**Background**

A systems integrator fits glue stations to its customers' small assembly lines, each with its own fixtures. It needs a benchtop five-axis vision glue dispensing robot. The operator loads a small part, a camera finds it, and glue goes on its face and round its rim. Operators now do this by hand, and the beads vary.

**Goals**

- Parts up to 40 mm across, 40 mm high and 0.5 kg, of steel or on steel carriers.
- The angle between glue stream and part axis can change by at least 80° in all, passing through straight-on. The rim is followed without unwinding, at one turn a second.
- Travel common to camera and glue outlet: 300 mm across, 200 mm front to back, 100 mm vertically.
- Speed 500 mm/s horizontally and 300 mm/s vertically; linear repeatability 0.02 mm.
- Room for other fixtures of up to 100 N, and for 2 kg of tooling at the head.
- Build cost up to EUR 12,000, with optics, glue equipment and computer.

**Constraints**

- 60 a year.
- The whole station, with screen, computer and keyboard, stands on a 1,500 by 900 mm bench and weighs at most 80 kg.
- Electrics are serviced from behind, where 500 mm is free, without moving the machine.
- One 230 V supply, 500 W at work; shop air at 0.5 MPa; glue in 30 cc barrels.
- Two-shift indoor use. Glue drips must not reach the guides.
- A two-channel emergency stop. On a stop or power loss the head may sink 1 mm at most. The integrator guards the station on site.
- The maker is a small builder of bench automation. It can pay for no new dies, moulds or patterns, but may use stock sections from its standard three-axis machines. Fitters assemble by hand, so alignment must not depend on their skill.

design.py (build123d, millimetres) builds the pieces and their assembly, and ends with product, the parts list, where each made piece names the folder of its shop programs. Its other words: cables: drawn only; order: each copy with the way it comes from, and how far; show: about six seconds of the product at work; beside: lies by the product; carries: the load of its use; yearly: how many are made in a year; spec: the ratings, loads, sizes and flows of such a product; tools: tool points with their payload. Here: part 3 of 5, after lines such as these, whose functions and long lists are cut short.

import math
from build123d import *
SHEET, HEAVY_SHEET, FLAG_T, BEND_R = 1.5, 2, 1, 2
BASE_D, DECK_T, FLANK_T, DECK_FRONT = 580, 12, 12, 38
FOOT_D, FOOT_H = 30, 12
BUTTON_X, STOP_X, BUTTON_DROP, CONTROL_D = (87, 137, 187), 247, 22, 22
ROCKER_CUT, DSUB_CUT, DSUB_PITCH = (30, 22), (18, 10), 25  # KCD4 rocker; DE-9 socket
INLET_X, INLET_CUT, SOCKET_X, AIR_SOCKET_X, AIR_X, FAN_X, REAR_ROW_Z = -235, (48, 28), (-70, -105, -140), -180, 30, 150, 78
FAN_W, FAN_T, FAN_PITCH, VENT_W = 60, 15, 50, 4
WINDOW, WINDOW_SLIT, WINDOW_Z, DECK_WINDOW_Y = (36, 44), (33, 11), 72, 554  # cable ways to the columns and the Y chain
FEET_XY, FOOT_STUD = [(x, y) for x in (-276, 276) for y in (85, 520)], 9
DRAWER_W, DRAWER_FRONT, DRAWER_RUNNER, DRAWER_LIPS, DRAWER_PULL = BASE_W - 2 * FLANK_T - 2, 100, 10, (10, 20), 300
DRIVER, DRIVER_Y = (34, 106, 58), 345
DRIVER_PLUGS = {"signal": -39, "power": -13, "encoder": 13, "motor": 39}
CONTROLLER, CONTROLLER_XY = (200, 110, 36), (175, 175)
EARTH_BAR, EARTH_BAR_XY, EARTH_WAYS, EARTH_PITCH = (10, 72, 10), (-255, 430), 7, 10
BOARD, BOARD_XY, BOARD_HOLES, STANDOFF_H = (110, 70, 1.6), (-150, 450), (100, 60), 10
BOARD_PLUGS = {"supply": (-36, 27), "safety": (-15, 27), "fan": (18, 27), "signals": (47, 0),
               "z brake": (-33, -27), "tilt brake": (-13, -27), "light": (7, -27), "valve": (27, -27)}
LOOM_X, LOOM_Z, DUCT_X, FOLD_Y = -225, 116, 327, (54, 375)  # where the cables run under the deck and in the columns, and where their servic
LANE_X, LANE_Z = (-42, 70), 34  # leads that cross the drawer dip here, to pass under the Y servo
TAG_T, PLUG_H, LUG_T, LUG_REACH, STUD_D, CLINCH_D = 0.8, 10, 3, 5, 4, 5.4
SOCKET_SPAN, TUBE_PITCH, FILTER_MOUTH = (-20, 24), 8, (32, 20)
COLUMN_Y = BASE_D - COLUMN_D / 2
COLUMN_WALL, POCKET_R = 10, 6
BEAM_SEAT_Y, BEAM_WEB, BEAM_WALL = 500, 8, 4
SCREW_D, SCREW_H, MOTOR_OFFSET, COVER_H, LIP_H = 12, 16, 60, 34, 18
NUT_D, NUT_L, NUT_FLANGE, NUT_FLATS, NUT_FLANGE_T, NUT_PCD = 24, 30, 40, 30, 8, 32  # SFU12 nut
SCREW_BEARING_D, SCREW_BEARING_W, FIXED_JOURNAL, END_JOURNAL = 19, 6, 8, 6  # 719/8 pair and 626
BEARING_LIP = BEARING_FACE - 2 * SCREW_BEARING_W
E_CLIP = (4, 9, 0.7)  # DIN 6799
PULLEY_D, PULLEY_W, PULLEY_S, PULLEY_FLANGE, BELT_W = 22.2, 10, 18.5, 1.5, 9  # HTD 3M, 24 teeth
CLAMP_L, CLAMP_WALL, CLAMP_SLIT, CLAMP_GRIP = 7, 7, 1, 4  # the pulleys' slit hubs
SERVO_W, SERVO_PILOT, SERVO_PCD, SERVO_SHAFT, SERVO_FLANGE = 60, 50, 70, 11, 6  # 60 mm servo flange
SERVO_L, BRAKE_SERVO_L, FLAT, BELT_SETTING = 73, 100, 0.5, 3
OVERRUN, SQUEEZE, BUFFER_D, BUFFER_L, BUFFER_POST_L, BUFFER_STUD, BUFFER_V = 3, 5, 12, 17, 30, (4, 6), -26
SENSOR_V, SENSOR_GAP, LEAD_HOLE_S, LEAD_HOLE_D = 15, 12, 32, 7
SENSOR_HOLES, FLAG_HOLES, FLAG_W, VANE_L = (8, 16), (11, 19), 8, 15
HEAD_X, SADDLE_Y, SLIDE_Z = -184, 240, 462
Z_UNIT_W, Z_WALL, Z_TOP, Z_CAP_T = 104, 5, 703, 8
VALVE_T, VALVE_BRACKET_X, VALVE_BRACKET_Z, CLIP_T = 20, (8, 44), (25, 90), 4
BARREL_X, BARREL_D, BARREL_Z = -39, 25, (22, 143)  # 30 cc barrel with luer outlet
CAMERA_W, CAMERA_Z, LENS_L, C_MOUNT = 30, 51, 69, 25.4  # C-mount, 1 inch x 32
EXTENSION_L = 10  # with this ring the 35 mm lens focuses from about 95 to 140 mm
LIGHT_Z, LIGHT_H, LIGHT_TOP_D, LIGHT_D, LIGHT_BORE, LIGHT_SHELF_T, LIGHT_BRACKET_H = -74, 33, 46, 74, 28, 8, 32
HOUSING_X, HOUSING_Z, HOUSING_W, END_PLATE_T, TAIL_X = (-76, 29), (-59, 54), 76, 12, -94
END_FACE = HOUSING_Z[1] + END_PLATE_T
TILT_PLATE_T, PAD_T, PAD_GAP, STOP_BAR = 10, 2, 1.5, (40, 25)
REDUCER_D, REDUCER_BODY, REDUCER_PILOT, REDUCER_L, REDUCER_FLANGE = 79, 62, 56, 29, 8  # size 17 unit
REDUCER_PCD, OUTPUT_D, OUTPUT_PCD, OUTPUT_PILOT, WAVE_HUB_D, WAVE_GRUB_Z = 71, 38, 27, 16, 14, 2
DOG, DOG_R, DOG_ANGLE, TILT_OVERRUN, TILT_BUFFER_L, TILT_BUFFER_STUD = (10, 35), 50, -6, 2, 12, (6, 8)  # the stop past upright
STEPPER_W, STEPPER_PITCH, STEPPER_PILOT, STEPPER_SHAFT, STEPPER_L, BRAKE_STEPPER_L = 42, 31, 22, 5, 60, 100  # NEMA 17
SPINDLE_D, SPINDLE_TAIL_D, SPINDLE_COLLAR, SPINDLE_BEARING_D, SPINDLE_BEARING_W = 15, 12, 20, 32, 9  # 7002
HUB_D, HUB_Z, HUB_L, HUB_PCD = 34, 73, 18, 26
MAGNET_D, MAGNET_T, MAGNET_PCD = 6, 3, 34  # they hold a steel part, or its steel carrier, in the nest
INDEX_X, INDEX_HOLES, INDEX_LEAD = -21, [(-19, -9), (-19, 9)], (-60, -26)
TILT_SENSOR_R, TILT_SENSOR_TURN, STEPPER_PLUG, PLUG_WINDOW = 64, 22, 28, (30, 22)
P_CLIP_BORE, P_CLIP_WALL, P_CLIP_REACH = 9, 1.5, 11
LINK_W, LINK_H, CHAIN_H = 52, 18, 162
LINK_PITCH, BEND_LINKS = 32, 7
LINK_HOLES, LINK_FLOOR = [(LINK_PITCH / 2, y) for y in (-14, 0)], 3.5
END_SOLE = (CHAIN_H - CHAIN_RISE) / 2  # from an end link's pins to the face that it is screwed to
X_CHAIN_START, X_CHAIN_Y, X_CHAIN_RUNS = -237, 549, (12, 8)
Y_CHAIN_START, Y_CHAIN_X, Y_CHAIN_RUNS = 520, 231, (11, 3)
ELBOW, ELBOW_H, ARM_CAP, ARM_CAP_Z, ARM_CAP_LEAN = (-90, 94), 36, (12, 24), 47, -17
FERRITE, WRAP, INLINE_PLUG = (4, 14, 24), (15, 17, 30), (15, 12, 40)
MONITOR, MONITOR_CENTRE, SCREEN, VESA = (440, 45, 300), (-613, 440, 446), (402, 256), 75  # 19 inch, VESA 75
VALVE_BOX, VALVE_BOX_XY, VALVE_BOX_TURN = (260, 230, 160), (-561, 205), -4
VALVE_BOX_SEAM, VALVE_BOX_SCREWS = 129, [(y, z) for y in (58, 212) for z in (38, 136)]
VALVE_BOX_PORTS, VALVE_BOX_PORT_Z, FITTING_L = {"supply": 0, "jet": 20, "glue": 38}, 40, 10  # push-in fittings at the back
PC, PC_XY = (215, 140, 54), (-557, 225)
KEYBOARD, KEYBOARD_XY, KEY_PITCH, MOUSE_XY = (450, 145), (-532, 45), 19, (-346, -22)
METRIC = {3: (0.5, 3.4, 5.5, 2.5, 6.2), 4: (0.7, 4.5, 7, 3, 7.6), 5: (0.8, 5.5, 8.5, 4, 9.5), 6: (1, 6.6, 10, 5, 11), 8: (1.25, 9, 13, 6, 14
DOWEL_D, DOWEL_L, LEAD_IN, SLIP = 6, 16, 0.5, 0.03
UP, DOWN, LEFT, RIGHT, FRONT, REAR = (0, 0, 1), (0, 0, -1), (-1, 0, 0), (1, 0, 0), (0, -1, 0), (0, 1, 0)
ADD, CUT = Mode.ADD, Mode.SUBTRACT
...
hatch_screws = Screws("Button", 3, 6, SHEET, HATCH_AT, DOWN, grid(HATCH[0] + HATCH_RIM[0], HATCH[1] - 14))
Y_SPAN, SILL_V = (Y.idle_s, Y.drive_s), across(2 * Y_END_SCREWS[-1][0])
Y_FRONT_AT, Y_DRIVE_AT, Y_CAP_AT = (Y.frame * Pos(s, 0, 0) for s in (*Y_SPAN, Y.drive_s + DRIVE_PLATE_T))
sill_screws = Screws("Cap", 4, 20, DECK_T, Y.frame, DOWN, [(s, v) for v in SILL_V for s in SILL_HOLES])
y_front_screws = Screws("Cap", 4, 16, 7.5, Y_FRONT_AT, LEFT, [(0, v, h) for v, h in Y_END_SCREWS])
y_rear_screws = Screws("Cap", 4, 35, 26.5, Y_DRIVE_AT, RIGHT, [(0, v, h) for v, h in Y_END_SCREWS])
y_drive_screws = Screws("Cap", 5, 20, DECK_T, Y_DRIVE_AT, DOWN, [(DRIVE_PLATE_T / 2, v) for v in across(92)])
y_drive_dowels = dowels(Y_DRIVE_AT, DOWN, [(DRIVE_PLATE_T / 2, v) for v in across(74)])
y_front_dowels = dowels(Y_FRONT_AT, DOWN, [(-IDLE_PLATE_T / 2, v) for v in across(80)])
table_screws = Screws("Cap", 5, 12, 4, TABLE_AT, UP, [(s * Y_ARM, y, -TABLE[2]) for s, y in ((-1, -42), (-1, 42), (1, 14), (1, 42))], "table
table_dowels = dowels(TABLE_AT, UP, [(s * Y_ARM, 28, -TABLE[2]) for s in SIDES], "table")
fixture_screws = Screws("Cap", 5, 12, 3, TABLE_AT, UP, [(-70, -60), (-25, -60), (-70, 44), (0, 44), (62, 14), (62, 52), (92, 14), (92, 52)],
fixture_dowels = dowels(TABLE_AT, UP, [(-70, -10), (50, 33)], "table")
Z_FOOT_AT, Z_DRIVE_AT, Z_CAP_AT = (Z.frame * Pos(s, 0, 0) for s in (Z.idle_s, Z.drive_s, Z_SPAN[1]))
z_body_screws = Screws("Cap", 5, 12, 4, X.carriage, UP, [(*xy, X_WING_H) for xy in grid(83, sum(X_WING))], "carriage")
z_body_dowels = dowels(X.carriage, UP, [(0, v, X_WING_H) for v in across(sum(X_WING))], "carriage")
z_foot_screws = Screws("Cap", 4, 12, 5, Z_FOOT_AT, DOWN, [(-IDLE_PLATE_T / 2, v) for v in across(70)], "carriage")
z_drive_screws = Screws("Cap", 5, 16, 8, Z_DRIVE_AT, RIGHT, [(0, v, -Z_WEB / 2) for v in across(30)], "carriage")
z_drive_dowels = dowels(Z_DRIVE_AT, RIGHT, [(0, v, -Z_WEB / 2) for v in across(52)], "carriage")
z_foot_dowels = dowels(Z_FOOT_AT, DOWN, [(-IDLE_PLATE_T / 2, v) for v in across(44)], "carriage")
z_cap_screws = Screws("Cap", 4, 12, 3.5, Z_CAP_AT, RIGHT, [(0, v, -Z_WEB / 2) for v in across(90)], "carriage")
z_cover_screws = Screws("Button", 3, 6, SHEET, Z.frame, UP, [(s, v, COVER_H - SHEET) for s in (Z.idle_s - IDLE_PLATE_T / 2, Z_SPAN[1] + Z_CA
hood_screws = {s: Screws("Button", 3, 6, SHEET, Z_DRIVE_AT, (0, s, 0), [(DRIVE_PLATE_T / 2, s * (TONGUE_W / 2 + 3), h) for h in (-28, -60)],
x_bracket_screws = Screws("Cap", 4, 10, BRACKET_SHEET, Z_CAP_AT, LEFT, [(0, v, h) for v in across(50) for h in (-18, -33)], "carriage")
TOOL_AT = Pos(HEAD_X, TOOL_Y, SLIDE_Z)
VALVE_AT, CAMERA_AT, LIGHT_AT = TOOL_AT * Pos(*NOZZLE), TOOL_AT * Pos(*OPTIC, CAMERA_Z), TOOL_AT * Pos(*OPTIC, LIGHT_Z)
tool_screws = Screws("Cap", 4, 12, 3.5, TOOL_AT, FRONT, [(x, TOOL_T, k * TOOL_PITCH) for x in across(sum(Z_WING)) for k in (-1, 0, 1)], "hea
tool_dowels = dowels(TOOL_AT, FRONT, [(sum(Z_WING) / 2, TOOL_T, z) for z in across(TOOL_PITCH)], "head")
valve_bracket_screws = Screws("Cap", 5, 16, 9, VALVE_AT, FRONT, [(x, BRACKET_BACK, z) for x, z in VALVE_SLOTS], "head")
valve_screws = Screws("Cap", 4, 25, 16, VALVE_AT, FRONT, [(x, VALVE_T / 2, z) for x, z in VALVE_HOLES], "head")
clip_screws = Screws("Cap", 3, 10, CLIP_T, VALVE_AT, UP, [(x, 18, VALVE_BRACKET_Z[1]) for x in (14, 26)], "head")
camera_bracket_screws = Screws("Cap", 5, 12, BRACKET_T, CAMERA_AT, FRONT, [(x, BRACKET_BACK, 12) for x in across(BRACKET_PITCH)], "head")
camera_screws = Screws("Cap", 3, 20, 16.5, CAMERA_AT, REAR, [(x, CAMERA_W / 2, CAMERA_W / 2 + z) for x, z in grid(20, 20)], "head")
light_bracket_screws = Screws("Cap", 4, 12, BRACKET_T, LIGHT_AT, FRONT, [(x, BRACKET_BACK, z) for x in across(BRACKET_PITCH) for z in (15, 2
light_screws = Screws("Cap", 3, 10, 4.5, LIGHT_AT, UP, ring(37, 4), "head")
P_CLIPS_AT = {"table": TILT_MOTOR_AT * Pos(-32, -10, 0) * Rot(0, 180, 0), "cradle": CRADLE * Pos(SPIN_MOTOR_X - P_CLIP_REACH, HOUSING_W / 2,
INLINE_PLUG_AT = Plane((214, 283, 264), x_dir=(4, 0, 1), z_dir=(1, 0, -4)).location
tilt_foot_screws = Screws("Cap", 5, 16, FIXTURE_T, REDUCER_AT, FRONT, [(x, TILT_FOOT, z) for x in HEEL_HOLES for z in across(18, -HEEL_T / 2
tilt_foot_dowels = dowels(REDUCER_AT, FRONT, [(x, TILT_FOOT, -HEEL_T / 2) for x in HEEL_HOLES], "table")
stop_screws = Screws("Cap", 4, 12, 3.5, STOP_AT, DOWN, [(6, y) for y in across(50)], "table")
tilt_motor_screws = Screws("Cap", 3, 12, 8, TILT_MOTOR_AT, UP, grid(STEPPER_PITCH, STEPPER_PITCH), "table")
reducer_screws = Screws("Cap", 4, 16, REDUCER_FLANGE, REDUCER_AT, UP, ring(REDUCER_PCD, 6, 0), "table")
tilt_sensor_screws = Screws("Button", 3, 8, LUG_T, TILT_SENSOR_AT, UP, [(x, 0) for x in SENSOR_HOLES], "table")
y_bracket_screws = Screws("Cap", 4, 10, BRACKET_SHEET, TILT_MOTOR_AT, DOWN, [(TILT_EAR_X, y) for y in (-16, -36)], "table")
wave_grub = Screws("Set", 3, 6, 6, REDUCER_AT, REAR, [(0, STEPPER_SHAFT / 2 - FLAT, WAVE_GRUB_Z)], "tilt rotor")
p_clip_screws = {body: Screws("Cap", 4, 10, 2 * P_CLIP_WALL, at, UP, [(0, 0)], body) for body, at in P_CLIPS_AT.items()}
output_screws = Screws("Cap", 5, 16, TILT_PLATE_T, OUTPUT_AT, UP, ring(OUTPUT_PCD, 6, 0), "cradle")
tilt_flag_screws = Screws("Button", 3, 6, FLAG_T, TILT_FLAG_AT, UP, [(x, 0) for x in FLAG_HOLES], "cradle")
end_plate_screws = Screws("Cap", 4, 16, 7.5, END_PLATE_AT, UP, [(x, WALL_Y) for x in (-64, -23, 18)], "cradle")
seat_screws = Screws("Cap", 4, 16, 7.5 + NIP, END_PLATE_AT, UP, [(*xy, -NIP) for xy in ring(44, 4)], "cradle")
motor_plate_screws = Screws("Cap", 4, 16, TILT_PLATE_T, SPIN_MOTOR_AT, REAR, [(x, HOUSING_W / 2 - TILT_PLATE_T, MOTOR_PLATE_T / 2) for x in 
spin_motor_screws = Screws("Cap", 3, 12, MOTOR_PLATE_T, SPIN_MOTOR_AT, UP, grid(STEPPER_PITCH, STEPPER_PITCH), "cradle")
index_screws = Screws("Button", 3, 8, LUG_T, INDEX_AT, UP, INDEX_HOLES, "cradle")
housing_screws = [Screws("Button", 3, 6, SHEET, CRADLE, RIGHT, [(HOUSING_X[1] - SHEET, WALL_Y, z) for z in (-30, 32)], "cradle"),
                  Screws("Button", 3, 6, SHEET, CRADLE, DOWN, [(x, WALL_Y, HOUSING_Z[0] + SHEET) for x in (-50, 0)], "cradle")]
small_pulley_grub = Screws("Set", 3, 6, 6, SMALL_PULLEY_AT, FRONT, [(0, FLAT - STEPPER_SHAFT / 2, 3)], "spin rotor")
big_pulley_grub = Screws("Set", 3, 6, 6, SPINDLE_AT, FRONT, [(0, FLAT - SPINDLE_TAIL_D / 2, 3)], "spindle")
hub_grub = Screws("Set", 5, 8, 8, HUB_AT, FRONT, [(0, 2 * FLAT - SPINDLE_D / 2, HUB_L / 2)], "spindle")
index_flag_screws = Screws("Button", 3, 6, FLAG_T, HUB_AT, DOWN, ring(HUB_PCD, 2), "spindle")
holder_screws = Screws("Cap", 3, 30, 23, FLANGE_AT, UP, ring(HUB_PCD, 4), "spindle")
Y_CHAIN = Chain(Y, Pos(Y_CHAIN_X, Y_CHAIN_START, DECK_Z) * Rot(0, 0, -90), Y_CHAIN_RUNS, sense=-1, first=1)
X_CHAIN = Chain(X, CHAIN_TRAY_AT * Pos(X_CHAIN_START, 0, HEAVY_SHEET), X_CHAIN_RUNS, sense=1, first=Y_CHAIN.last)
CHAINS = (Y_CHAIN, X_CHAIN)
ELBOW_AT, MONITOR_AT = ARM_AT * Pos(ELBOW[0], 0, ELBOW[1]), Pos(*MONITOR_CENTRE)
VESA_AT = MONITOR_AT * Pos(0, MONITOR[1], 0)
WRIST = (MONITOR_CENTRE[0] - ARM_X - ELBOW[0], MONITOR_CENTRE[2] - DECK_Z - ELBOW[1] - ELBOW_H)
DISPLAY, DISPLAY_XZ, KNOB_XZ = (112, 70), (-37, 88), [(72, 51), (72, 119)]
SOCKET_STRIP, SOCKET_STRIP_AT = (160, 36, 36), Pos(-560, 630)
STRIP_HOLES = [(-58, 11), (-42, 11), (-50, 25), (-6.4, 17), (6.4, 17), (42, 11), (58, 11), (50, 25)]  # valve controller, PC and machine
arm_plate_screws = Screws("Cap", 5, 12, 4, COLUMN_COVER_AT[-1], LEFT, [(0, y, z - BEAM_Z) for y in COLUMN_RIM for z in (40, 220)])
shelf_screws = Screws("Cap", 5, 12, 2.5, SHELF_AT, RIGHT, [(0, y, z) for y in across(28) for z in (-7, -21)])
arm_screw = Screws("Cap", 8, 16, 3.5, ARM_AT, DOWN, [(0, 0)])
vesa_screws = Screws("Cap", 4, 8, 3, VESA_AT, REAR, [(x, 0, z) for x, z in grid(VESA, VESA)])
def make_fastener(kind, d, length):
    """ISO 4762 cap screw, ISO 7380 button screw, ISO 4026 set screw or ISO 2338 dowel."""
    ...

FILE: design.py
def make_spindle_nut():  # KM2
    with BuildPart() as nut:
        turned([(SPINDLE_D, 0), (20, 0), (25, 1.5), (25, 5), (SPINDLE_D, 5)])
        with PolarLocations(12.5, 4):
            Box(4, 4, 12, mode=CUT)
    return nut.part


def make_clinch_nut():
    with BuildPart() as nut:
        turned([(4, -0.9), (CLINCH_D, -0.9), (CLINCH_D, 0), (7.9, 0), (7.9, 2), (4, 2)])
    return nut.part


def make_stud(length):
    with BuildPart() as stud:
        turned([(0, 0), (STUD_D, 0), (STUD_D, length - 0.5), (STUD_D - 1, length), (0, length)])
    return stud.part


def make_ring(inside, outside, width):
    """A washer, a sleeve, or one ring of a bearing."""
    with BuildPart() as hoop:
        boss(outside, (0, width))
        bore(inside, (0, width))
    return hoop.part


def make_earth_tag():
    with BuildPart() as tag:
        slots(9, 6, (0, TAG_T), [(3, 0)], mode=ADD)
        boss(4, (0, 7), [(8, 0)])  # crimp barrel
        bore(4.3, (0, TAG_T))
    return tag.part


def make_magnet():
    with BuildPart() as magnet:
        boss(MAGNET_D, (0, MAGNET_T))
    return magnet.part


def make_foot():
    with BuildPart() as foot:
        turned([(0, 0), (FOOT_D - 4, 0, 2), (FOOT_D, FOOT_H), (8, FOOT_H), (8, FOOT_H + FOOT_STUD), (0, FOOT_H + FOOT_STUD)])
    return foot.part

# ---------------------------------------------------------------- bought: guides and drives

def rail_section(guide, play):
    half, high = guide["rail"][0] / 2 + play, guide["rail"][1]
    return mirrored([(half, 0), (half, high - 3.5), (half - 1, high - 2.5), (half, high - 1.5), (half, high + play)])


def make_rail(unit):
    high, spots = unit.guide["rail"][1], [(s, 0) for s in unit.rail_holes]
    with BuildPart() as rail:
        prism(rail_section(unit.guide, 0), across(unit.rail_l), "x")
        with Locations(*[(*xy, high) for xy in spots]):
            CounterBoreHole(1.75, 3, high - unit.rail_screws.grip)
    return rail.part


def make_guide_block(guide):
    length, width, high = guide["block"]
    with BuildPart() as runner:
        block(across(length - 14), across(width), (high / 4, high))
        block(across(length), across(width - 1), (high / 4, high - 0.5))  # end caps with wipers
        prism(rail_section(guide, SLIP), across(length), "x", CUT)
        bore(3, (high - guide["tap"], high), grid(*guide["holes"]))
    return runner.part


def make_buffer(high, stud, length):
    with BuildPart() as buffer:
        turned([(0, -length), (stud, -length), (stud, 0), (BUFFER_D, 0), (BUFFER_D, high), (0, high)])
    return buffer.part


def make_buffer_post():
    stud, length = BUFFER_STUD
    with BuildPart() as post:
        hexagon(10, (0, BUFFER_POST_L))
        boss(stud, (-length, 0))
        bore(stud, (BUFFER_POST_L - length - 2, BUFFER_POST_L))
    return post.part


def make_tilt_dog():
    with BuildPart() as dog:
        boss(DOG[0], (0, DOG[1]))
        chamfer(dog.edges().filter_by(GeomType.CIRCLE), 0.6)
    return dog.part


def make_home_sensor():
    with BuildPart() as sensor:
        block((-3, 3), across(13), (0, 22))
        block((-3, 3), across(5), (13, 22), CUT)
        block((3, SENSOR_HOLES[1] + 4), across(13), (0, LUG_T))
        bore(3.4, (0, LUG_T), [(x, 0) for x in SENSOR_HOLES])
    return sensor.part


def make_index_sensor():
    with BuildPart() as sensor:
        block((-26, 0), across(10), (0, 13))
        block((-9, 0), across(10), across(5, HUB_Z - FLAG_T / 2 - END_FACE), CUT)
        block(across(8, INDEX_HOLES[0][0]), across(26), (0, LUG_T))
        bore(3.4, (0, LUG_T), INDEX_HOLES)
    return sensor.part


def make_ball_screw(unit):
    far, end = unit.idle_s - unit.drive_s, PULLEY_S + PULLEY_W + CLAMP_L
    groove = far - SCREW_BEARING_W
    land = groove - E_CLIP[2] - 0.05
    with BuildPart() as screw:
        boss(SCREW_D, (far + 3, -3))
        boss(9, (far, far + 3))
        boss(END_JOURNAL, (groove - 2.5, end))
        turned([(E_CLIP[0], groove), (SCREW_D, groove), (SCREW_D, land), (E_CLIP[0], land)], CUT)
        boss(10.5, (-3, BEARING_LIP))
        boss(FIXED_JOURNAL, (BEARING_LIP, PULLEY_S))
    return screw.part


def make_ball_nut():
    with BuildPart() as nut:
        boss(NUT_FLANGE, (0, NUT_FLANGE_T))
        block(across(NUT_FLATS), across(NUT_FLANGE), (0, NUT_FLANGE_T), Mode.INTERSECT)
        boss(NUT_D - SLIP, (-NUT_L, 0))
        bore(SCREW_D + 2 * SLIP, (-NUT_L, NUT_FLANGE_T))
        bore(4.5, (0, NUT_FLANGE_T), ring(NUT_PCD, 4))
    return nut.part


def servo_plugs(length):
    return {"motor": (4, -22), "encoder": (-8, 10 - length)}


def make_servo(length):
    half = SERVO_W / 2
    with BuildPart() as servo:
        prism(rounded((-half, half), (-half, half), 4), (18 - length, 0))
        prism(rounded((1 - half, half - 1), (1 - half, half - 1), 4), (-length, 18 - length))  # encoder cap
        with Locations(*[(x, y, -length / 2 - SERVO_FLANGE) for x, y in grid(SERVO_W, SERVO_W)]):
            Box(25, 25, length, rotation=(0, 0, 45), mode=CUT)
        boss(SERVO_PILOT - SLIP, (0, 3))
        for x, z in servo_plugs(length).values():
            block(across(14, x), (-half - 14, 1 - half), across(12, z))
        bore(5, (-SERVO_FLANGE, 0), ring(SERVO_PCD, 4))
        bore(SERVO_SHAFT + 0.1, (-52, 3))
        bore(29, (-44, -12))
    return servo.part


def make_rotor(shaft, out, core, flat=True):
    with BuildPart() as rotor:
        boss(shaft, (-51, out))
        boss(core, (-43.9, -12.1))
        if flat:
            block(across(shaft), (-shaft, FLAT - shaft / 2), (out - 18, out), CUT)
    return rotor.part


def make_stepper(length):
    half = STEPPER_W / 2
    with BuildPart() as stepper:
        block((-half, half), (-half, half), (-length, 0))
        chamfer(stepper.edges().filter_by(Axis.Z), 3)
        boss(STEPPER_PILOT - SLIP, (0, 2))
        block(across(20), (-half - 9, -half), across(12, STEPPER_PLUG - length))  # plugs of windings and encoder
        bore(3, (-5, 0), grid(STEPPER_PITCH, STEPPER_PITCH))
        bore(STEPPER_SHAFT + 0.1, (-52, 2))
        bore(23, (-44, -12))
    return stepper.part


def toothed(d, teeth, span):
    """A timing pulley's toothed rim."""
    with BuildSketch(Plane.XY.offset(span[0])) as rim:
        Circle(d / 2)
        with PolarLocations(d / 2, teeth, 180 / teeth):
            Rectangle(2.4 * d / teeth, 1.7 * d / teeth, mode=CUT)
    extrude(rim.sketch, span[1] - span[0])


def make_drive_pulley(shaft, flange):
    """A pulley with a slit hub. Only the motor's has flanges, so the belt slides onto the screw's."""
    (x, y, z), hub, root = clamp_spot(shaft, flange), shaft + 2 * CLAMP_WALL, PULLEY_W + flange
    with BuildPart() as pulley:
        toothed(PULLEY_D, 24, (0, PULLEY_W))
        if flange:
            boss(PULLEY_D + 3, (-flange, 0))
            boss(PULLEY_D + 3, (PULLEY_W, root))
        boss(hub, (root, root + CLAMP_L))
        bore(shaft, (-flange, root + CLAMP_L))
        block((0, hub), across(CLAMP_SLIT), (root, root + CLAMP_L), CUT)
        block((0, hub), across(hub), (root, root + CLAMP_SLIT), CUT)
        block((x - 3, hub), (-hub, y - CLAMP_GRIP), (root, root + CLAMP_L), CUT)
        bore(METRIC[3][1], (-hub, 0), [(x, z)], "y")
        bore(3, (0, hub), [(x, z)], "y")
    return pulley.part


def make_spin_pulley(d, teeth, shaft):
    with BuildPart() as pulley:
        boss(shaft + 11, (0, 6))
        boss(d + 4, (6, 7))
        toothed(d, teeth, (7, 14))
        boss(d + 4, (14, 15))
        bore(shaft, (0, 15))
        bore(3, (-d, 0), [(0, 3)], "y")
    return pulley.part


def make_belt(centres, first_d, second_d, span, thickness):
    with BuildPart() as belt:
        with BuildSketch(Plane.XY.offset(span[0])):
            for grown, mode in ((thickness, ADD), (0, CUT)):
                a, b = first_d / 2 + grown, second_d / 2 + grown
                cos = (a - b) / centres
                sin = math.sqrt(1 - cos ** 2)
                with BuildLine():
                    first = ThreePointArc((a * cos, a * sin), (-a, 0), (a * cos, -a * sin))
                    second = ThreePointArc((centres + b * cos, -b * sin), (centres + b, 0), (centres + b * cos, b * sin))
                    Line(first @ 1, second @ 0)
                    Line(second @ 1, first @ 0)
                make_face(mode=mode)
        extrude(amount=span[1] - span[0])
    return belt.part


def make_reducer_case():
    """Open at the back, where it goes over the wave generator."""
    with BuildPart() as case:
        turned([(44, -2), (REDUCER_PILOT - SLIP, -2), (REDUCER_PILOT - SLIP, 0), (REDUCER_D, 0), (REDUCER_D, REDUCER_FLANGE), (REDUCER_BODY, REDUCER_FLANGE),
                (REDUCER_BODY, REDUCER_L - 2), (OUTPUT_D + 0.1, REDUCER_L - 2), (OUTPUT_D + 0.1, 24), (50, 24), (50, 18), (44, 18)])
        bore(4.5, (0, REDUCER_FLANGE), ring(REDUCER_PCD, 6, 0))
    return case.part


def make_reducer_output():
    """Flexspline cup, cross roller race and output flange."""
    cup = 0.5 - REDUCER_L
    with BuildPart() as output:
        turned([(0, 3), (OUTPUT_PILOT - SLIP, 3), (OUTPUT_PILOT - SLIP, 0), (OUTPUT_D, 0), (OUTPUT_D, -5.05), (49.9, -5.05), (49.9, -10.95), (43.8, -10.95),
                (43.8, cup), (42, cup), (42, -11), (0, -11)])
        bore(5, (-8, 0), ring(OUTPUT_PCD, 6, 0))
    return output.part


def make_wave_generator():
    with BuildPart() as cam:
        boss(41.8, (4, 10))
        boss(WAVE_HUB_D, (-4, 4))
        bore(STEPPER_SHAFT + SLIP, (-4, 10))
        bore(wave_grub.d, (0, WAVE_HUB_D), [(0, WAVE_GRUB_Z)], "y")
    return cam.part


def make_stop_pad():
    with BuildPart() as pad:
        block(across(END_PLATE_T), across(HOUSING_W - 2), (0, PAD_T))
    return pad.part


def make_chain_link(end=False):
    """A link with eyes at one end and pins at the other. An end link has a sole to screw down, and no inner bar."""
    r, outer, room = LINK_H / 2, LINK_W / 2, LINK_W / 2 - 6
    with BuildPart() as link:
        for s in SIDES:
            boss(LINK_H, (s * (outer - 2.8), s * outer), axis="y")
            block((0, LINK_PITCH - r - 0.3), (s * (outer - 2.8), s * outer), (-r, r))
            block((r + 0.3, LINK_PITCH - r - 0.3), (s * (room - 0.2), s * outer), (-r, r))
            block((r + 0.3, LINK_PITCH), (s * room, s * (room + 3)), (-r, r))
            boss(LINK_H, (s * room, s * (room + 3)), [(LINK_PITCH, 0)], "y")
            boss(6, (s * room, s * outer), [(LINK_PITCH, 0)], "y")
        bore(6.06, (-outer, outer), axis="y")
        block((1.1, LINK_PITCH - 1.1), across(2 * room - 0.4), (-r, 1.5 - r))
        if not end:
            block((5, LINK_PITCH - 5), across(2 * room - 0.4), (r - 1.5, r))
        else:
            block((6, LINK_PITCH - 6), across(2 * room - 0.4), (-END_SOLE, LINK_FLOOR - END_SOLE))
            bore(3.4, (-LINK_H, 0), LINK_HOLES)
    return link.part


# ---------------------------------------------------------------- bought: electrics

def make_supply(size, screws, place):
    width, length, high = size
    with BuildPart() as supply:
        block(across(width), across(length), (0, high))
        block(across(width - 10), (length / 2 - 16, length / 2), (high - PLUG_H, high), CUT)  # terminal strip
        slots(4, 30, (high - 1, high), [(x, -10) for x in range(-32, 33, 8)], turn=90)
        tapped(screws, place, 5)
    return supply.part


def make_module(size, plugs):
    """A boxed module with a lug at each end and terminal plugs (x span, y span) on top."""
    width, length, high = size
    with BuildPart() as module:
        block(across(width), across(length), (0, high))
        block(across(width), across(length + 4 * LUG_REACH), (0, LUG_T))
        bore(4.5, (0, LUG_T), [(0, y) for y in across(length + 2 * LUG_REACH)])
        for xs, ys in plugs:
            block(xs, ys, (high, high + PLUG_H))
    return module.part


def make_earth_bar():
    width, _, high = EARTH_BAR
    with BuildPart() as bar:
        add(make_module(EARTH_BAR, []))
        with Locations((0, 0, high)), GridLocations(0, EARTH_PITCH, 1, EARTH_WAYS):
            Cylinder(width / 2 - 1.5, 4)  # a terminal screw for each wire
    return bar.part


def make_fan():
    with BuildPart() as fan:
        prism(rounded(across(FAN_W), across(FAN_W), 4), (0, FAN_T))
        bore(FAN_W - 3, (0, FAN_T))
        boss(24, (1, FAN_T))
        block(across(FAN_W), across(3), (FAN_T - 2, FAN_T))
        block(across(3), across(FAN_W), (FAN_T - 2, FAN_T))
        with Locations((0, 0, FAN_T / 2 - 1)), PolarLocations(18, 7):
            Box(18, 12, 1, rotation=(35, 0, 0))
        bore(METRIC[4][1], (0, FAN_T), grid(FAN_PITCH, FAN_PITCH))
    return fan.part


def snap_in_body(cut, depth):
    """A panel part with a bezel in front and two catches behind the sheet."""
    width, high = cut
    prism(rounded(across(width + 4), across(high + 5), 1.5), (0, 2.5))
    prism(rounded(across(width - 0.3), across(high - 0.3), 1), (-depth, 0))
    prism(mirrored([(width / 2 - 0.5, -8), (width / 2 + 0.5, -SHEET - 0.6), (width / 2 + 0.5, -SHEET - 0.05)]), across(8), "y")


def make_rocker_frame():
    with BuildPart() as frame:
        snap_in_body(ROCKER_CUT, 24)
        block(across(24), across(18), (-2, 2.5), CUT)
    return frame.part


def make_rocker():
    with BuildPart() as rocker:
        prism([(-11.9, -2), (11.9, -2), (11.9, 7), (0, 3.5, 20), (-11.9, 3)], across(17.8), "y")
    return rocker.part


def make_mains_inlet():
    with BuildPart() as inlet:
        snap_in_body(INLET_CUT, 30)
        prism(mirrored([(12.2, -8.2), (12.2, 3), (7, 8.2)]), (-14, 2.5), mode=CUT)  # IEC 60320 C14
        for x, y in ((-7, -2), (7, -2), (0, 2)):
            block(across(2, x), across(4, y), (-14, -1))
    return inlet.part


def make_pendant_socket():
    with BuildPart() as socket:
        block(across(31), across(12.5), (-SHEET - 4.5, -SHEET))
        prism(mirrored([(7.2, -4, 2), (8.6, 4, 2)]), (-12, 4.5))
        bore(1.2, (0, 4.5), [(2.77 * k, 1.42) for k in range(-2, 3)] + [(2.77 * (k + 0.5), -1.42) for k in range(-2, 2)])
        bore(3, (-SHEET - 4.5, -SHEET), [(x, 0) for x in across(DSUB_PITCH)])
    return socket.part


def make_panel_part(front, depth):
    """A round part for a 22 mm panel hole, held by a nut behind."""
    with BuildPart() as control:
        turned([(0, -depth), (18, -depth), (18, -12), (CONTROL_D, -12), (CONTROL_D, 0), *front])
    return control.part


def make_mushroom():
    with BuildPart() as head:
        turned([(0, 9), (22, 9), (22, 13), (32, 14), (32, 22, 3), (22, 25), (19, 24), (0, 24)])
    return head.part


def make_air_filter():
    mouth, level = FILTER_MOUTH
    with BuildPart() as unit:
        boss(CONTROL_D, (-12, 0))
        block(across(40), across(30), (0, 2 * level))
        boss(30, (-50, 0), [(0, level)], "y")  # knob
        boss(34, (0, 52), [(0, level)], "y")  # bowl
        boss(28, (2 * level, 2 * level + 10))  # gauge
        boss(12, (-mouth, mouth), [(0, level)], "x")  # push-in fittings for 6 mm tube
        for s in SIDES:
            bore(6, (s * (mouth - FITTING_L), s * mouth), [(0, level)], "x")
    return unit.part


def make_air_socket():
    inside, outside = SOCKET_SPAN
    with BuildPart() as socket:
        add(make_panel_part([(27, 0), (27, 3), (22, 3), (22, outside), (0, outside)], -inside))
        for passage, x in zip((2.5, 4), across(TUBE_PITCH)):
            bore(passage, SOCKET_SPAN, [(x, 0)])
    return socket.part


def make_air_plug():
    with BuildPart() as plug:
        turned([(4, 0), (14, 0), (14, 18), (11, 18), (11, 24), (8, 25), (8, 28), (11, 29), (11, 32), (8, 34), (8, 41), (4, 41)])
    return plug.part


def make_barrel_regulator():
    with BuildPart() as regulator:
        turned([(0, -15), (12, -15), (12, 0), (26, 0), (26, 8), (18, 10), (18, 16), (11, 17), (11, 27, 2), (0, 27)])
        block((-30, 0), across(10), (0, 7))
    return regulator.part


def make_cable_entry():
    with BuildPart() as entry:
        prism(rounded(across(WINDOW[0]), across(WINDOW[1]), POCKET_R), (-FLANK_T, 0))
        prism(rounded(across(WINDOW[0] + 4), across(WINDOW[1] + 4), POCKET_R + 2), (0, 2))
        prism(rounded(across(WINDOW[0] + 2), across(WINDOW[1] + 2), POCKET_R + 1), (-FLANK_T - 2, -FLANK_T))  # this lip springs out behind the wall
        prism(rounded(across(WINDOW_SLIT[0]), across(WINDOW_SLIT[1]), 2), (-FLANK_T - 2, 2), mode=CUT)
    return entry.part


def make_lead_bush():
    with BuildPart() as bush:
        turned([(5, -BEAM_WEB), (LEAD_HOLE_D, -BEAM_WEB), (LEAD_HOLE_D, 0), (LEAD_HOLE_D + 2, 0), (LEAD_HOLE_D + 2, 1), (5, 1)])
    return bush.part


def make_inline_plug():
    width, depth, length = INLINE_PLUG
    with BuildPart() as plug:
        prism(rounded(across(width), across(depth), 2), (0, length / 2))
        prism(rounded(across(width - 2), across(depth - 2), 2), (length / 2, length))
        bore(4, (0, length))
    return plug.part


def make_cable_clip():
    eye = [(P_CLIP_REACH, P_CLIP_BORE / 2 + P_CLIP_WALL)]
    with BuildPart() as clip:
        block((-5, P_CLIP_REACH + 1), across(10), (0, 2 * P_CLIP_WALL))
        boss(P_CLIP_BORE + 2 * P_CLIP_WALL - 0.2, across(10), eye, "y")
        bore(P_CLIP_BORE, across(10), eye, "y")
        bore(METRIC[4][1], (0, 2 * P_CLIP_WALL))
    return clip.part


# ---------------------------------------------------------------- bought: valve and optics

def make_valve_body():
    depth, heads = across(VALVE_T), [(x, 31) for x in across(10)]
    with BuildPart() as valve:
        prism(rounded((-11, 14), (20, 62), 2), depth, "y")  # needle, spring and piston
        prism(rounded((11, 42), (25, 103), 2), (depth[0] - 2, depth[1]), "y")  # pilot valve
        prism(rounded((38, 54), (35, 62), 3), across(16), "y")
        boss(10, (62, 74), [(49, 0)])  # push-in air fitting
        boss(5.5, (depth[0] - 1.5, depth[0]), heads, "y")
        bore(2.5, (depth[0] - 1.5, depth[0]), heads, "y")
        drilled(valve_screws, VALVE_AT, sunk=VALVE_T)
    return valve.part


def make_valve_plug():  # EN 175301-803 form C
    with BuildPart() as plug:
        prism(rounded((16, 32), (103, 116), 2), across(15), "y")
        boss(7, (31, 36), [(0, 110)], "x")
    return plug.part


def make_valve_adjuster():
    with BuildPart() as adjuster:
        turned([(0, 62), (17, 62), (17, 74), (14, 76), (14, 86), (16, 86), (16, 96), (8, 98), (0, 98)])
    return adjuster.part


def make_valve_knob():
    with BuildPart() as knob:
        turned([(0, 98), (13, 98), (13, 111, 2), (0, 111)])
    return knob.part


def make_fluid_box():
    with BuildPart() as box:
        block((BARREL_X - 4, 0), across(8), (12, 17))
        block(across(18), across(16), (12, 20))
        turned([(0, 0), (4, 0), (6, 1.5), (10, 1.5), (10, 12), (0, 12)])  # nozzle and its nut
        boss(8, (17, BARREL_Z[0] + 3), [(BARREL_X, 0)])
        bore(4, (BARREL_Z[0] - 4, BARREL_Z[0] + 3), [(BARREL_X, 0)])  # luer
        bore(2, (13.5, BARREL_Z[0]), [(BARREL_X, 0)])
        bore(1.8, (BARREL_X, 0), [(0, 14.5)], "x")
        bore(2.4, (2, 16))
        bore(0.6, (0, 2))
    return box.part


def make_barrel():
    tip, top = BARREL_Z
    with BuildPart() as barrel:
        turned([(2, tip - 3), (4, tip - 3), (4, tip + 3), (9, tip + 3), (9, tip + 8), (BARREL_D, tip + 14), (BARREL_D, top), (BARREL_D - 2.5, top), (BARREL_D - 2.5, tip + 15), (2, tip + 8)])
        slots(BARREL_D + 1, 7, (top - 2, top), [(0, 0)], mode=ADD)
        bore(BARREL_D - 2.5, (top - 2, top))
    return barrel.part


def make_barrel_piston():
    with BuildPart() as piston:
        turned([(0, 76), (BARREL_D - 2.5, 84), (BARREL_D - 2.5, 94), (BARREL_D - 5, 94), (BARREL_D - 5, 85), (0, 78)])
    return piston.part


def make_barrel_cap():
    top = BARREL_Z[1]
    with BuildPart() as cap:
        turned([(0, top - 7), (BARREL_D - 2.5, top - 7), (BARREL_D - 2.5, top + 10), (11, top + 13), (9, top + 22), (0, top + 22)])
        slots(BARREL_D + 1, 7, (top, top + 8), [(0, 0)], mode=ADD)
        bore(2.5, (top - 7, top + 22))
    return cap.part


def make_camera():
    with BuildPart() as camera:
        prism(rounded(across(CAMERA_W), across(CAMERA_W), 2), (0, CAMERA_W))
        bore(C_MOUNT, (0, 3))
        tapped(camera_screws, CAMERA_AT, 4.5)
    return camera.part


def make_camera_plug():
    with BuildPart() as plug:
        prism(mirrored([(9, CAMERA_W), (9, CAMERA_W + 22, 3), (4, CAMERA_W + 34)]), across(12), "y")
    return plug.part


def make_extension_ring():
    with BuildPart() as tube:
        turned([(22, 2.5), (C_MOUNT, 2.5), (C_MOUNT, 0), (30, 0), (30, -EXTENSION_L), (C_MOUNT, -EXTENSION_L), (C_MOUNT, 4 - EXTENSION_L), (22, 4 - EXTENSION_L)])
    return tube.part


def make_lens():
    with BuildPart() as lens:
        turned([(0, 2.5 - EXTENSION_L), (C_MOUNT, 2.5 - EXTENSION_L), (C_MOUNT, -EXTENSION_L), (30, -EXTENSION_L), (30, -22), (34, -23), (34, -30), (32, -30), (32, -33), (35, -33), (35, -44), (32, -44), (32, -47),
                (35, -47), (35, -58), (32, -59), (32, -LENS_L), (27, -LENS_L), (25, 3 - LENS_L), (0, 2 - LENS_L)])
        boss(4, (-22, 0), [(0, -38), (0, -52)], "y")  # locks of focus and iris
    return lens.part


def make_ring_light():
    with BuildPart() as light:
        turned([(LIGHT_BORE, 0), (LIGHT_TOP_D, 0), (LIGHT_D - 8, -17, 30), (LIGHT_D, 5 - LIGHT_H), (LIGHT_D, -LIGHT_H), (LIGHT_D - 14, -LIGHT_H), (LIGHT_BORE, -12)])
        tapped(light_screws, LIGHT_AT, 7)
    return light.part


# ---------------------------------------------------------------- bought: monitor and the units on the bench

def make_lower_arm():
    reach, rise = ELBOW
    with BuildPart() as arm:
        prism([(8, 4), (8, 52, 20), (reach + 48, rise - 2, 90), (reach, rise - 2), (reach, rise - 35), (reach + 42, rise - 42, 45), (-16, 4)], across(34), "y")
        fillet([edge for side in arm.faces().filter_by(Plane.XZ) for edge in side.edges()], 8)
        turned([(0, 0), (42, 0), (42, 46, 14), (0, 46)])
        boss(38, (rise - 36, rise), [(reach, 0)])
        bore(arm_screw.d, (0, 16))
        slots(*ARM_CAP, across(42), [(0, ARM_CAP_Z)], "y", ARM_CAP_LEAN)
        holes([(5, 0), (5, -2), (2.5, -2), (2.5, -4)], [Rot(0, 0, 38) * facing((0, -21, 21), FRONT)])  # the swivel's friction screw
    return arm.part


def make_arm_cap():
    with BuildPart() as cap:
        slots(*ARM_CAP, across(32), [(0, ARM_CAP_Z)], "y", ARM_CAP_LEAN, ADD)
        fillet([edge for side in cap.faces().filter_by(Plane.XZ) for edge in side.edges()], 4)
    return cap.part


def make_arm_elbow():
    with BuildPart() as elbow:
        turned([(0, 0), (36, 0), (36, ELBOW_H, 4), (0, ELBOW_H)])
        prism([(-10, 12), (-10, ELBOW_H), (-18, ELBOW_H), (WRIST[0] - 2, WRIST[1] + 8), (WRIST[0] - 12, WRIST[1]), (-30, 14)], across(26), "y")  # lower link and gas spring
    return elbow.part


def make_upper_arm():
    with BuildPart() as arm:
        prism([(17, ELBOW_H), (WRIST[0] + 16, WRIST[1] + ELBOW_H + 14, 12), (WRIST[0] - 16, WRIST[1] + ELBOW_H - 8, 8), (-17, ELBOW_H)], across(34), "y")
    return arm.part


def make_vesa_plate():
    with BuildPart() as plate:
        prism(rounded(across(VESA + 20), across(VESA + 20), 8), (0, 3), "y")
        boss(26, (3, COLUMN_Y - 17 - VESA_AT.position.Y), axis="y")
        drilled(vesa_screws, VESA_AT)
    return plate.part


def make_monitor():
    width, depth, high = MONITOR
    with BuildPart() as monitor:
        prism(rounded(across(width), across(high), 10), (0, 22), "y")
        fillet(monitor.faces().sort_by(Axis.Y)[0].edges(), 3)
        prism(rounded(across(width - 100), across(high - 80), 30), (22, depth), "y")
        chamfer(monitor.faces().sort_by(Axis.Y)[-1].edges(), 8)
        block(across(SCREEN[0]), (0, 3), across(SCREEN[1], 4), CUT)
        bore(3, (0, 1), [(190, 7 - high / 2)], "y")  # power lamp
        tapped(vesa_screws, MONITOR_AT, 8)
    return monitor.part


def make_glass(size, centre):
    with BuildPart() as glass:
        block(across(size[0], centre[0]), (1.5, 3), across(size[1], centre[1]))
    return glass.part


def make_valve_controller():
    width, depth, high = VALVE_BOX
    with BuildPart() as box:
        prism(rounded(across(width), (6, high), 8), (-3, depth), "y")
        prism(rounded(across(width - 10), (11, high - 5), 4), (-3, 0), "y", CUT)
        block(across(DISPLAY[0], DISPLAY_XZ[0]), (0, 3), across(DISPLAY[1], DISPLAY_XZ[1]), CUT)
        heads = [(DISPLAY_XZ[0] + x, DISPLAY_XZ[1] + z) for x in (-61, 0, 61) for z in across(118)]
        boss(7, (-1.5, 0), heads, "y")
        bore(3, (-1.5, 0), heads, "y")
        boss(20, (0, 6), [(x, depth / 2 + y) for x, y in grid(width - 50, depth - 50)])
        for s in SIDES:  # the lid's seam and the case's screws
            block((s * (width / 2 - 1), s * width / 2), (4, depth), across(1, VALVE_BOX_SEAM), CUT)
            boss(7, (s * width / 2, s * (width / 2 + 1.5)), VALVE_BOX_SCREWS, "x")
            bore(3, (s * width / 2, s * (width / 2 + 1.5)), VALVE_BOX_SCREWS, "x")
        boss(12, (depth, depth + FITTING_L), [(x, VALVE_BOX_PORT_Z) for x in VALVE_BOX_PORTS.values()], "y")
    return box.part


def make_pressure_knob():
    with BuildPart() as knob:
        turned([(0, 0), (30, 0), (30, 4), (24, 4), (24, 22, 2), (16, 22), (16, 21), (0, 21)])
        toothed(27, 16, (6, 19))
    return knob.part


def make_mini_pc():
    width, depth, high = PC
    with BuildPart() as pc:
        block(across(width), (0, depth), (0, high))
        block(across(width + 20), (10, depth - 10), (0, 2))
        with Locations((0, depth / 2, high)), GridLocations(8, 0, 26, 1):  # cooling fins
            Box(4, depth, 8, mode=CUT)
        with Locations(*[(x, depth / 2, z) for x in across(width) for z in range(9, high - 6, 7)]):
            Box(8, depth, 3.5, mode=CUT)
        with Locations(*[(x, 0, z) for x in (-37, -18, 18, 37) for z in (9, 17)]):  # USB
            Box(13, 16, 5.5, mode=CUT)
        prism(rounded(across(18, -73), across(9, 11), 2), (-5, 0), "y")  # serial port
        boss(5, (-5, 0), [(x, 11) for x in across(DSUB_PITCH, -73)], "y")
    return pc.part


def make_pc_button():
    with BuildPart() as button:
        turned([(0, 0), (15, 0), (14, 2), (10, 2), (10, 1.5), (0, 1.5)])
    return button.part


def make_antenna():
    with BuildPart() as antenna:
        turned([(0, -6), (10, -6), (10, 30), (7, 84, 3), (0, 84)])
        boss(8, (-12, 0), axis="y")
    return antenna.part


def make_socket_strip():
    """It lies on its side, with the sockets to the front."""
    width, depth, high = SOCKET_STRIP
    with BuildPart() as strip:
        prism(rounded(across(width), (0, high), 5), (0, depth), "y")
        for x, z in STRIP_HOLES:
            block(across(2, x), (0, 18), across(7, z), CUT)
    return strip.part


def make_mains_plug(size, blades):
    """A moulded plug or a plug-in adapter, lying on its side."""
    width, length, high = size
    with BuildPart() as plug:
        prism(rounded(across(width), (0, high), 5), (0, length), "y")
        for x, z in blades:
            block(across(1.5, x), (length, length + 17), across(6.4, high / 2 + z))  # GB 1002
    return plug.part


def make_keyboard():
    width, depth = KEYBOARD
    rows = [[1.25] * 3 + [6.25] + [1.25] * 4, [2.25] + [1] * 10 + [2.75], [1.75] + [1] * 11 + [2.25], [1.5] + [1] * 12 + [1.5], [1] * 13 + [2], [1] * 15]
    side_keys = [(0, 1, 2), (1,), (), (0, 1, 2), (0, 1, 2), (0, 1, 2)]
    with BuildPart() as keyboard:
        prism([(0, 0), (depth, 0), (depth, 19, 3), (0, 11, 5)], across(width), "x")
        prism(rounded(across(width), (0, depth), 8), (0, 20), mode=Mode.INTERSECT)
        for r, row in enumerate(rows):
            keys = [(sum(row[:k]), wide) for k, wide in enumerate(row)] + [(15.3 + k, 1) for k in side_keys[r]] + [(18.6 + k, 1) for k in range(4 * (r < 5))]
            with BuildSketch(Plane.XY.offset(8)):
                for start, wide in keys:
                    with Locations((10 - width / 2 + (start + wide / 2) * KEY_PITCH, 26 + r * KEY_PITCH + 6 * (r == 5))):
                        Rectangle(wide * KEY_PITCH - 4, KEY_PITCH - 4)
            extrude(amount=11 + r)
    return keyboard.part


def make_mouse():
    with BuildPart() as mouse:
        for z, wide, long, y in ((0, 28, 50, 0), (10, 31, 54, 0), (22, 28, 47, -3), (32, 19, 31, -8), (37, 7, 11, -11)):
            with BuildSketch(Plane.XY.offset(z)), Locations((0, y)):
                Ellipse(wide, long)
        loft()
        block(across(1), (2, 60), (20, 40), CUT)  # the gaps round the two buttons
        block(across(70), across(1, 2), (24, 40), CUT)
        boss(20, across(6), [(22, 25)], "x")
    return mouse.part


# ---------------------------------------------------------------- copies, cables and order of assembly

RED, GREEN, YELLOW, GREY, AIR_TUBE, BLUE = "red plastic", "green plastic", "yellow plastic", "grey plastic", "light grey plastic", "#1f8fd6 plastic"

def fasteners(piece):
    sets = [s for s in FASTENERS if s.piece == piece]
    shape = make_fastener(sets[0].kind, sets[0].d, sets[0].length)
    return [face * Pos(0, 0, s.grip - s.length * (s.kind == "Dowel")) * shape for s in sets for face in s.faces]


def placed(shape, places):
    return [place * shape for place in places]


def first(*pieces):
    return [f"{piece}-1" for piece in pieces]


def numbered(piece, count, start=1):
    return [f"{piece}-{start + k}" for k in range(count)]


def copies_of(unit):
    """The copies that make up a linear unit."""
    n, axis = unit.number, unit.name.upper()
    own = lambda piece: f"Z {piece.lower()}-1" if unit is Z else f"{piece}-{n}"
    return dict(rails=numbered(f"{axis} rail", 2), blocks=numbered("Z guide block", 4) if unit is Z else numbered("Guide block", 4, 4 * n - 3),
                buffers=numbered("Buffer", 2, 2 * n - 1), post=f"Buffer post-{n}", sensor=f"Home sensor-{n}", bush=f"Lead bush-{n}", flag=f"Home flag-{n}",
                screw=f"{axis} ball screw-1", nut=own("Ball nut"),
                carriage={"y": "Y saddle-1", "x": "X carriage-1", "z": "Z slide-1"}[unit.name], servo=own("Servo motor"), rotor=own("Servo rotor"),
                drive_plate="Right column-1" if unit is X else f"{axis} drive plate-1", idle_plate={"y": "Y front plate-1", "x": "Left column-1", "z": "Z foot plate-1"}[unit.name],
                inner=numbered("Fixed bearing inner ring", 2, 2 * n - 1), outer=numbered("Fixed bearing outer ring", 2, 2 * n - 1),
                end_inner=f"End bearing inner ring-{n}", end_outer=f"End bearing outer ring-{n}", clip=f"E-clip-{n}", retainer=f"Bearing retainer-{n}", locknut=f"Screw locknut-{n}",
                screw_pulley=f"Screw pulley-{n}", motor_pulley=f"Motor pulley-{n}", belt=f"Drive belt-{n}")


def route(d, *corners, body="frame"):
    """Points along straight runs, bent at the corners to 3.7 diameters."""
    corners = [Vector(c) for c in corners]
    ways = [(b - a).normalized() for a, b in zip(corners, corners[1:])]
    points = [(corners[0], ways[0])]
    for corner, before, after in zip(corners[1:], ways, ways[1:]):
        reach = 3.7 * d * math.tan(math.radians(before.get_angle(after) / 2))
        points += [(corner - before * reach, before), (corner + after * reach, after)]
    return [[body, tuple(at), tuple(way)] for at, way in points + [(corners[-1], ways[-1])]]


def lead(d, *corners, finish="black rubber"):
    return cable(d, route(d, *corners), finish)


def cable(d, through, finish="black rubber"):
    return {"d": d, "finish": finish, "through": through}


def at_level(spot, z):
    return (*spot[:2], z)


def jumper(d, start, end, z, finish="black rubber"):
    """A lead from one upright terminal to another."""
    return lead(d, start, at_level(start, z), at_level(end, z), end, finish=finish)


def through_chain(chain, lane):
    links = [0, *range(chain.lifts - 1, chain.last + 1)]
    return [[chain.bodies[k], point(chain.places[k], LINK_PITCH / 2, lane, 0), heading(chain.places[k], RIGHT)] for k in links]


def driver_plug(axis, plug, x=0):
    return point(DRIVERS_AT[axis], x, DRIVER_PLUGS[plug], DRIVER[2] + PLUG_H)


def module_plug(place, size, x, side):
    return point(place, x, side * (size[1] / 2 - 8), size[2] + PLUG_H)


def controller_plug(x):
    return module_plug(CONTROLLER_AT, CONTROLLER, x, 1)


def supply_terminal(place, size, x):
    return point(place, x, size[1] / 2 - 8, size[2] - PLUG_H)


def board_plug(name):
    return point(BOARD_AT, *BOARD_PLUGS[name], BOARD[2])


def from_above(spot, z=LOOM_Z):
    return [spot, at_level(spot, z)]


def ahead(spot, by):
    return spot[0], spot[1] - by, spot[2]


def dip(d, start, ys, z=LOOM_Z):
    """From a terminal across the drawer's middle, low enough to pass under the Y servo, and up again."""
    near, far = zip(LANE_X if start[0] < 0 else LANE_X[::-1], ys)
    top = max(start[2] + 4 * d, LANE_Z + 8 * d)
    return [*from_above(start, top), (*near, top), (*near, LANE_Z), (*far, LANE_Z), (*far, z)]


def crossing(d, start, end, ys, finish="black rubber"):
    z = end[2] + 4 * d
    return lead(d, *dip(d, start, ys, z), at_level(end, z), end, finish=finish)


def service_fold(d, start, side):
    """Slack in a lead from the front of the base, so that the drawer comes out with everything plugged."""
    x, y, z = start
    far = x + side * (DRAWER_PULL / 2 + 10)
    return [start, (far, y, z), (far, y + 8 * d, z), (x, y + 8 * d, z)]


def service_loop(start, x):
    """The same slack in a lead from the drawer's rear end."""
    return [start, (start[0], FOLD_Y[1], start[2]), (x, FOLD_Y[1], start[2])]


def to_head(d, start, lane):
    """From the base up the left column and through the X chain."""
    y, z, top = COLUMN_Y + lane * 0.9 - 2, WINDOW_Z + 2, X_CHAIN.frame.position.Z
    inside = [*start, (LOOM_X, y, z + 28), (-270, y, z), (-DUCT_X, y, z), (-DUCT_X, y, 300), (-DUCT_X, X_CHAIN_Y + lane, 420)] if len(start) > 1 else start
    return route(d, *inside, (-DUCT_X, inside[-1][1], top + 14), (X_CHAIN_START - 50, X_CHAIN_Y + lane, top + 14), (X_CHAIN_START - 20, X_CHAIN_Y + lane, top),
                 (X_CHAIN_START, X_CHAIN_Y + lane, top)) + through_chain(X_CHAIN, lane)


def chain_mouth(chain, lane, beyond):
    return point(chain.places[-1], LINK_PITCH + beyond, lane, 0)


def to_z_motor(d, start, lane, plug):
    x, z = servo_plugs(BRAKE_SERVO_L)[plug]
    end, turn = point(Z.motor, x, -SERVO_W / 2 - 14, z), chain_mouth(X_CHAIN, lane, 28)
    return cable(d, to_head(d, start, lane) + route(d, chain_mouth(X_CHAIN, lane, 0), turn, at_level(turn, end[2]), (turn[0] + 46, turn[1], end[2]), (turn[0] + 46, *end[1:]), end, body="carriage"))


def over_the_top(lane, y, z, crown="carriage"):
    """From the X chain round the Z unit's left side to the crown of the arch."""
    return [["carriage", chain_mouth(X_CHAIN, lane, 108), LEFT], ["carriage", (HEAD_X - 66 - lane / 3, 505, Z_TOP - 2), (0, -1, 0.45)], [crown, (HEAD_X - 24, y, z), (1, -0.6, 0)]]


def threading(body, place, length, u=0, v=0):
    return [[body, point(place, u, v, z), heading(place, UP)] for z in (0, length)]


def on_head(*points):
    return [["head", point(TOOL_AT, *xyz), way] for xyz, way in points]


def on_table(*points):
    return [["table", xyz, way] for xyz, way in points]


def to_table(d, start, lane):
    """From the base up through the deck and along the Y chain."""
    x, top = Y_CHAIN_X + 0.9 * lane, Y_CHAIN.frame.position.Z
    return route(d, *start, (x, 490, top - 46), (x, DECK_WINDOW_Y + 2, top - 46), (x, DECK_WINDOW_Y + 2, top), (x, Y_CHAIN_START, top)) + through_chain(Y_CHAIN, lane)


def in_clip(body, x, z):
    at = P_CLIPS_AT[body]
    return [[body, point(at, P_CLIP_REACH + x, y, P_CLIP_BORE / 2 + P_CLIP_WALL + z), heading(at, REAR)] for y in across(10)]


def hanging(d, start, lane, x, y, plugged=False):
    """Out of the Y chain and down to where the cables are tied together."""
    mouth = chain_mouth(Y_CHAIN, lane, 32 + y)
    drop = on_table((at_level(mouth, mouth[2] - 30), (0, 0.15, -1)), ((240 + x, 306 + y, 206), (-0.1, 0, -1)))
    return to_table(d, start, lane) + (threading("table", INLINE_PLUG_AT, INLINE_PLUG[2]) if plugged else drop)


def to_housing(d, start, lane, x, z, plugged=False):
    """Down behind the table, up to the clip on the tilt bracket, and in a loop that takes up the whole tilt to the clip on the housing."""
    slack = on_table(((200, 308 + z, 166 - x), (-1, 0, -0.6)), ((152, 308 + z, 152 - x), LEFT), ((84 - x, 308 + z, 204), (-0.5, -0.2, 1)))
    loop = [["cradle", (33 + x, 260 + z, 260), (0.1, -0.8, -1)]]
    return hanging(d, start, lane, x, z, plugged) + slack + in_clip("table", x, z) + loop + in_clip("cradle", x, z)


def sensor_tail(unit, below):
    """Corners of a home sensor's lead, from under the rail seat to the sensor."""
    return [point(unit.lead_hole, 0, 0, -below), point(unit.lead_hole, 0, 0, 11), point(unit.sensor, 3, 0, 11)]


def on_bench(d, start, y, *ends, finish="black rubber"):
    """From the back of a unit on the bench round behind the base."""
    return lead(d, start, (start[0], 475, start[2]), (start[0] + 20, 520, 8), (-400, y, 8), *ends, finish=finish)
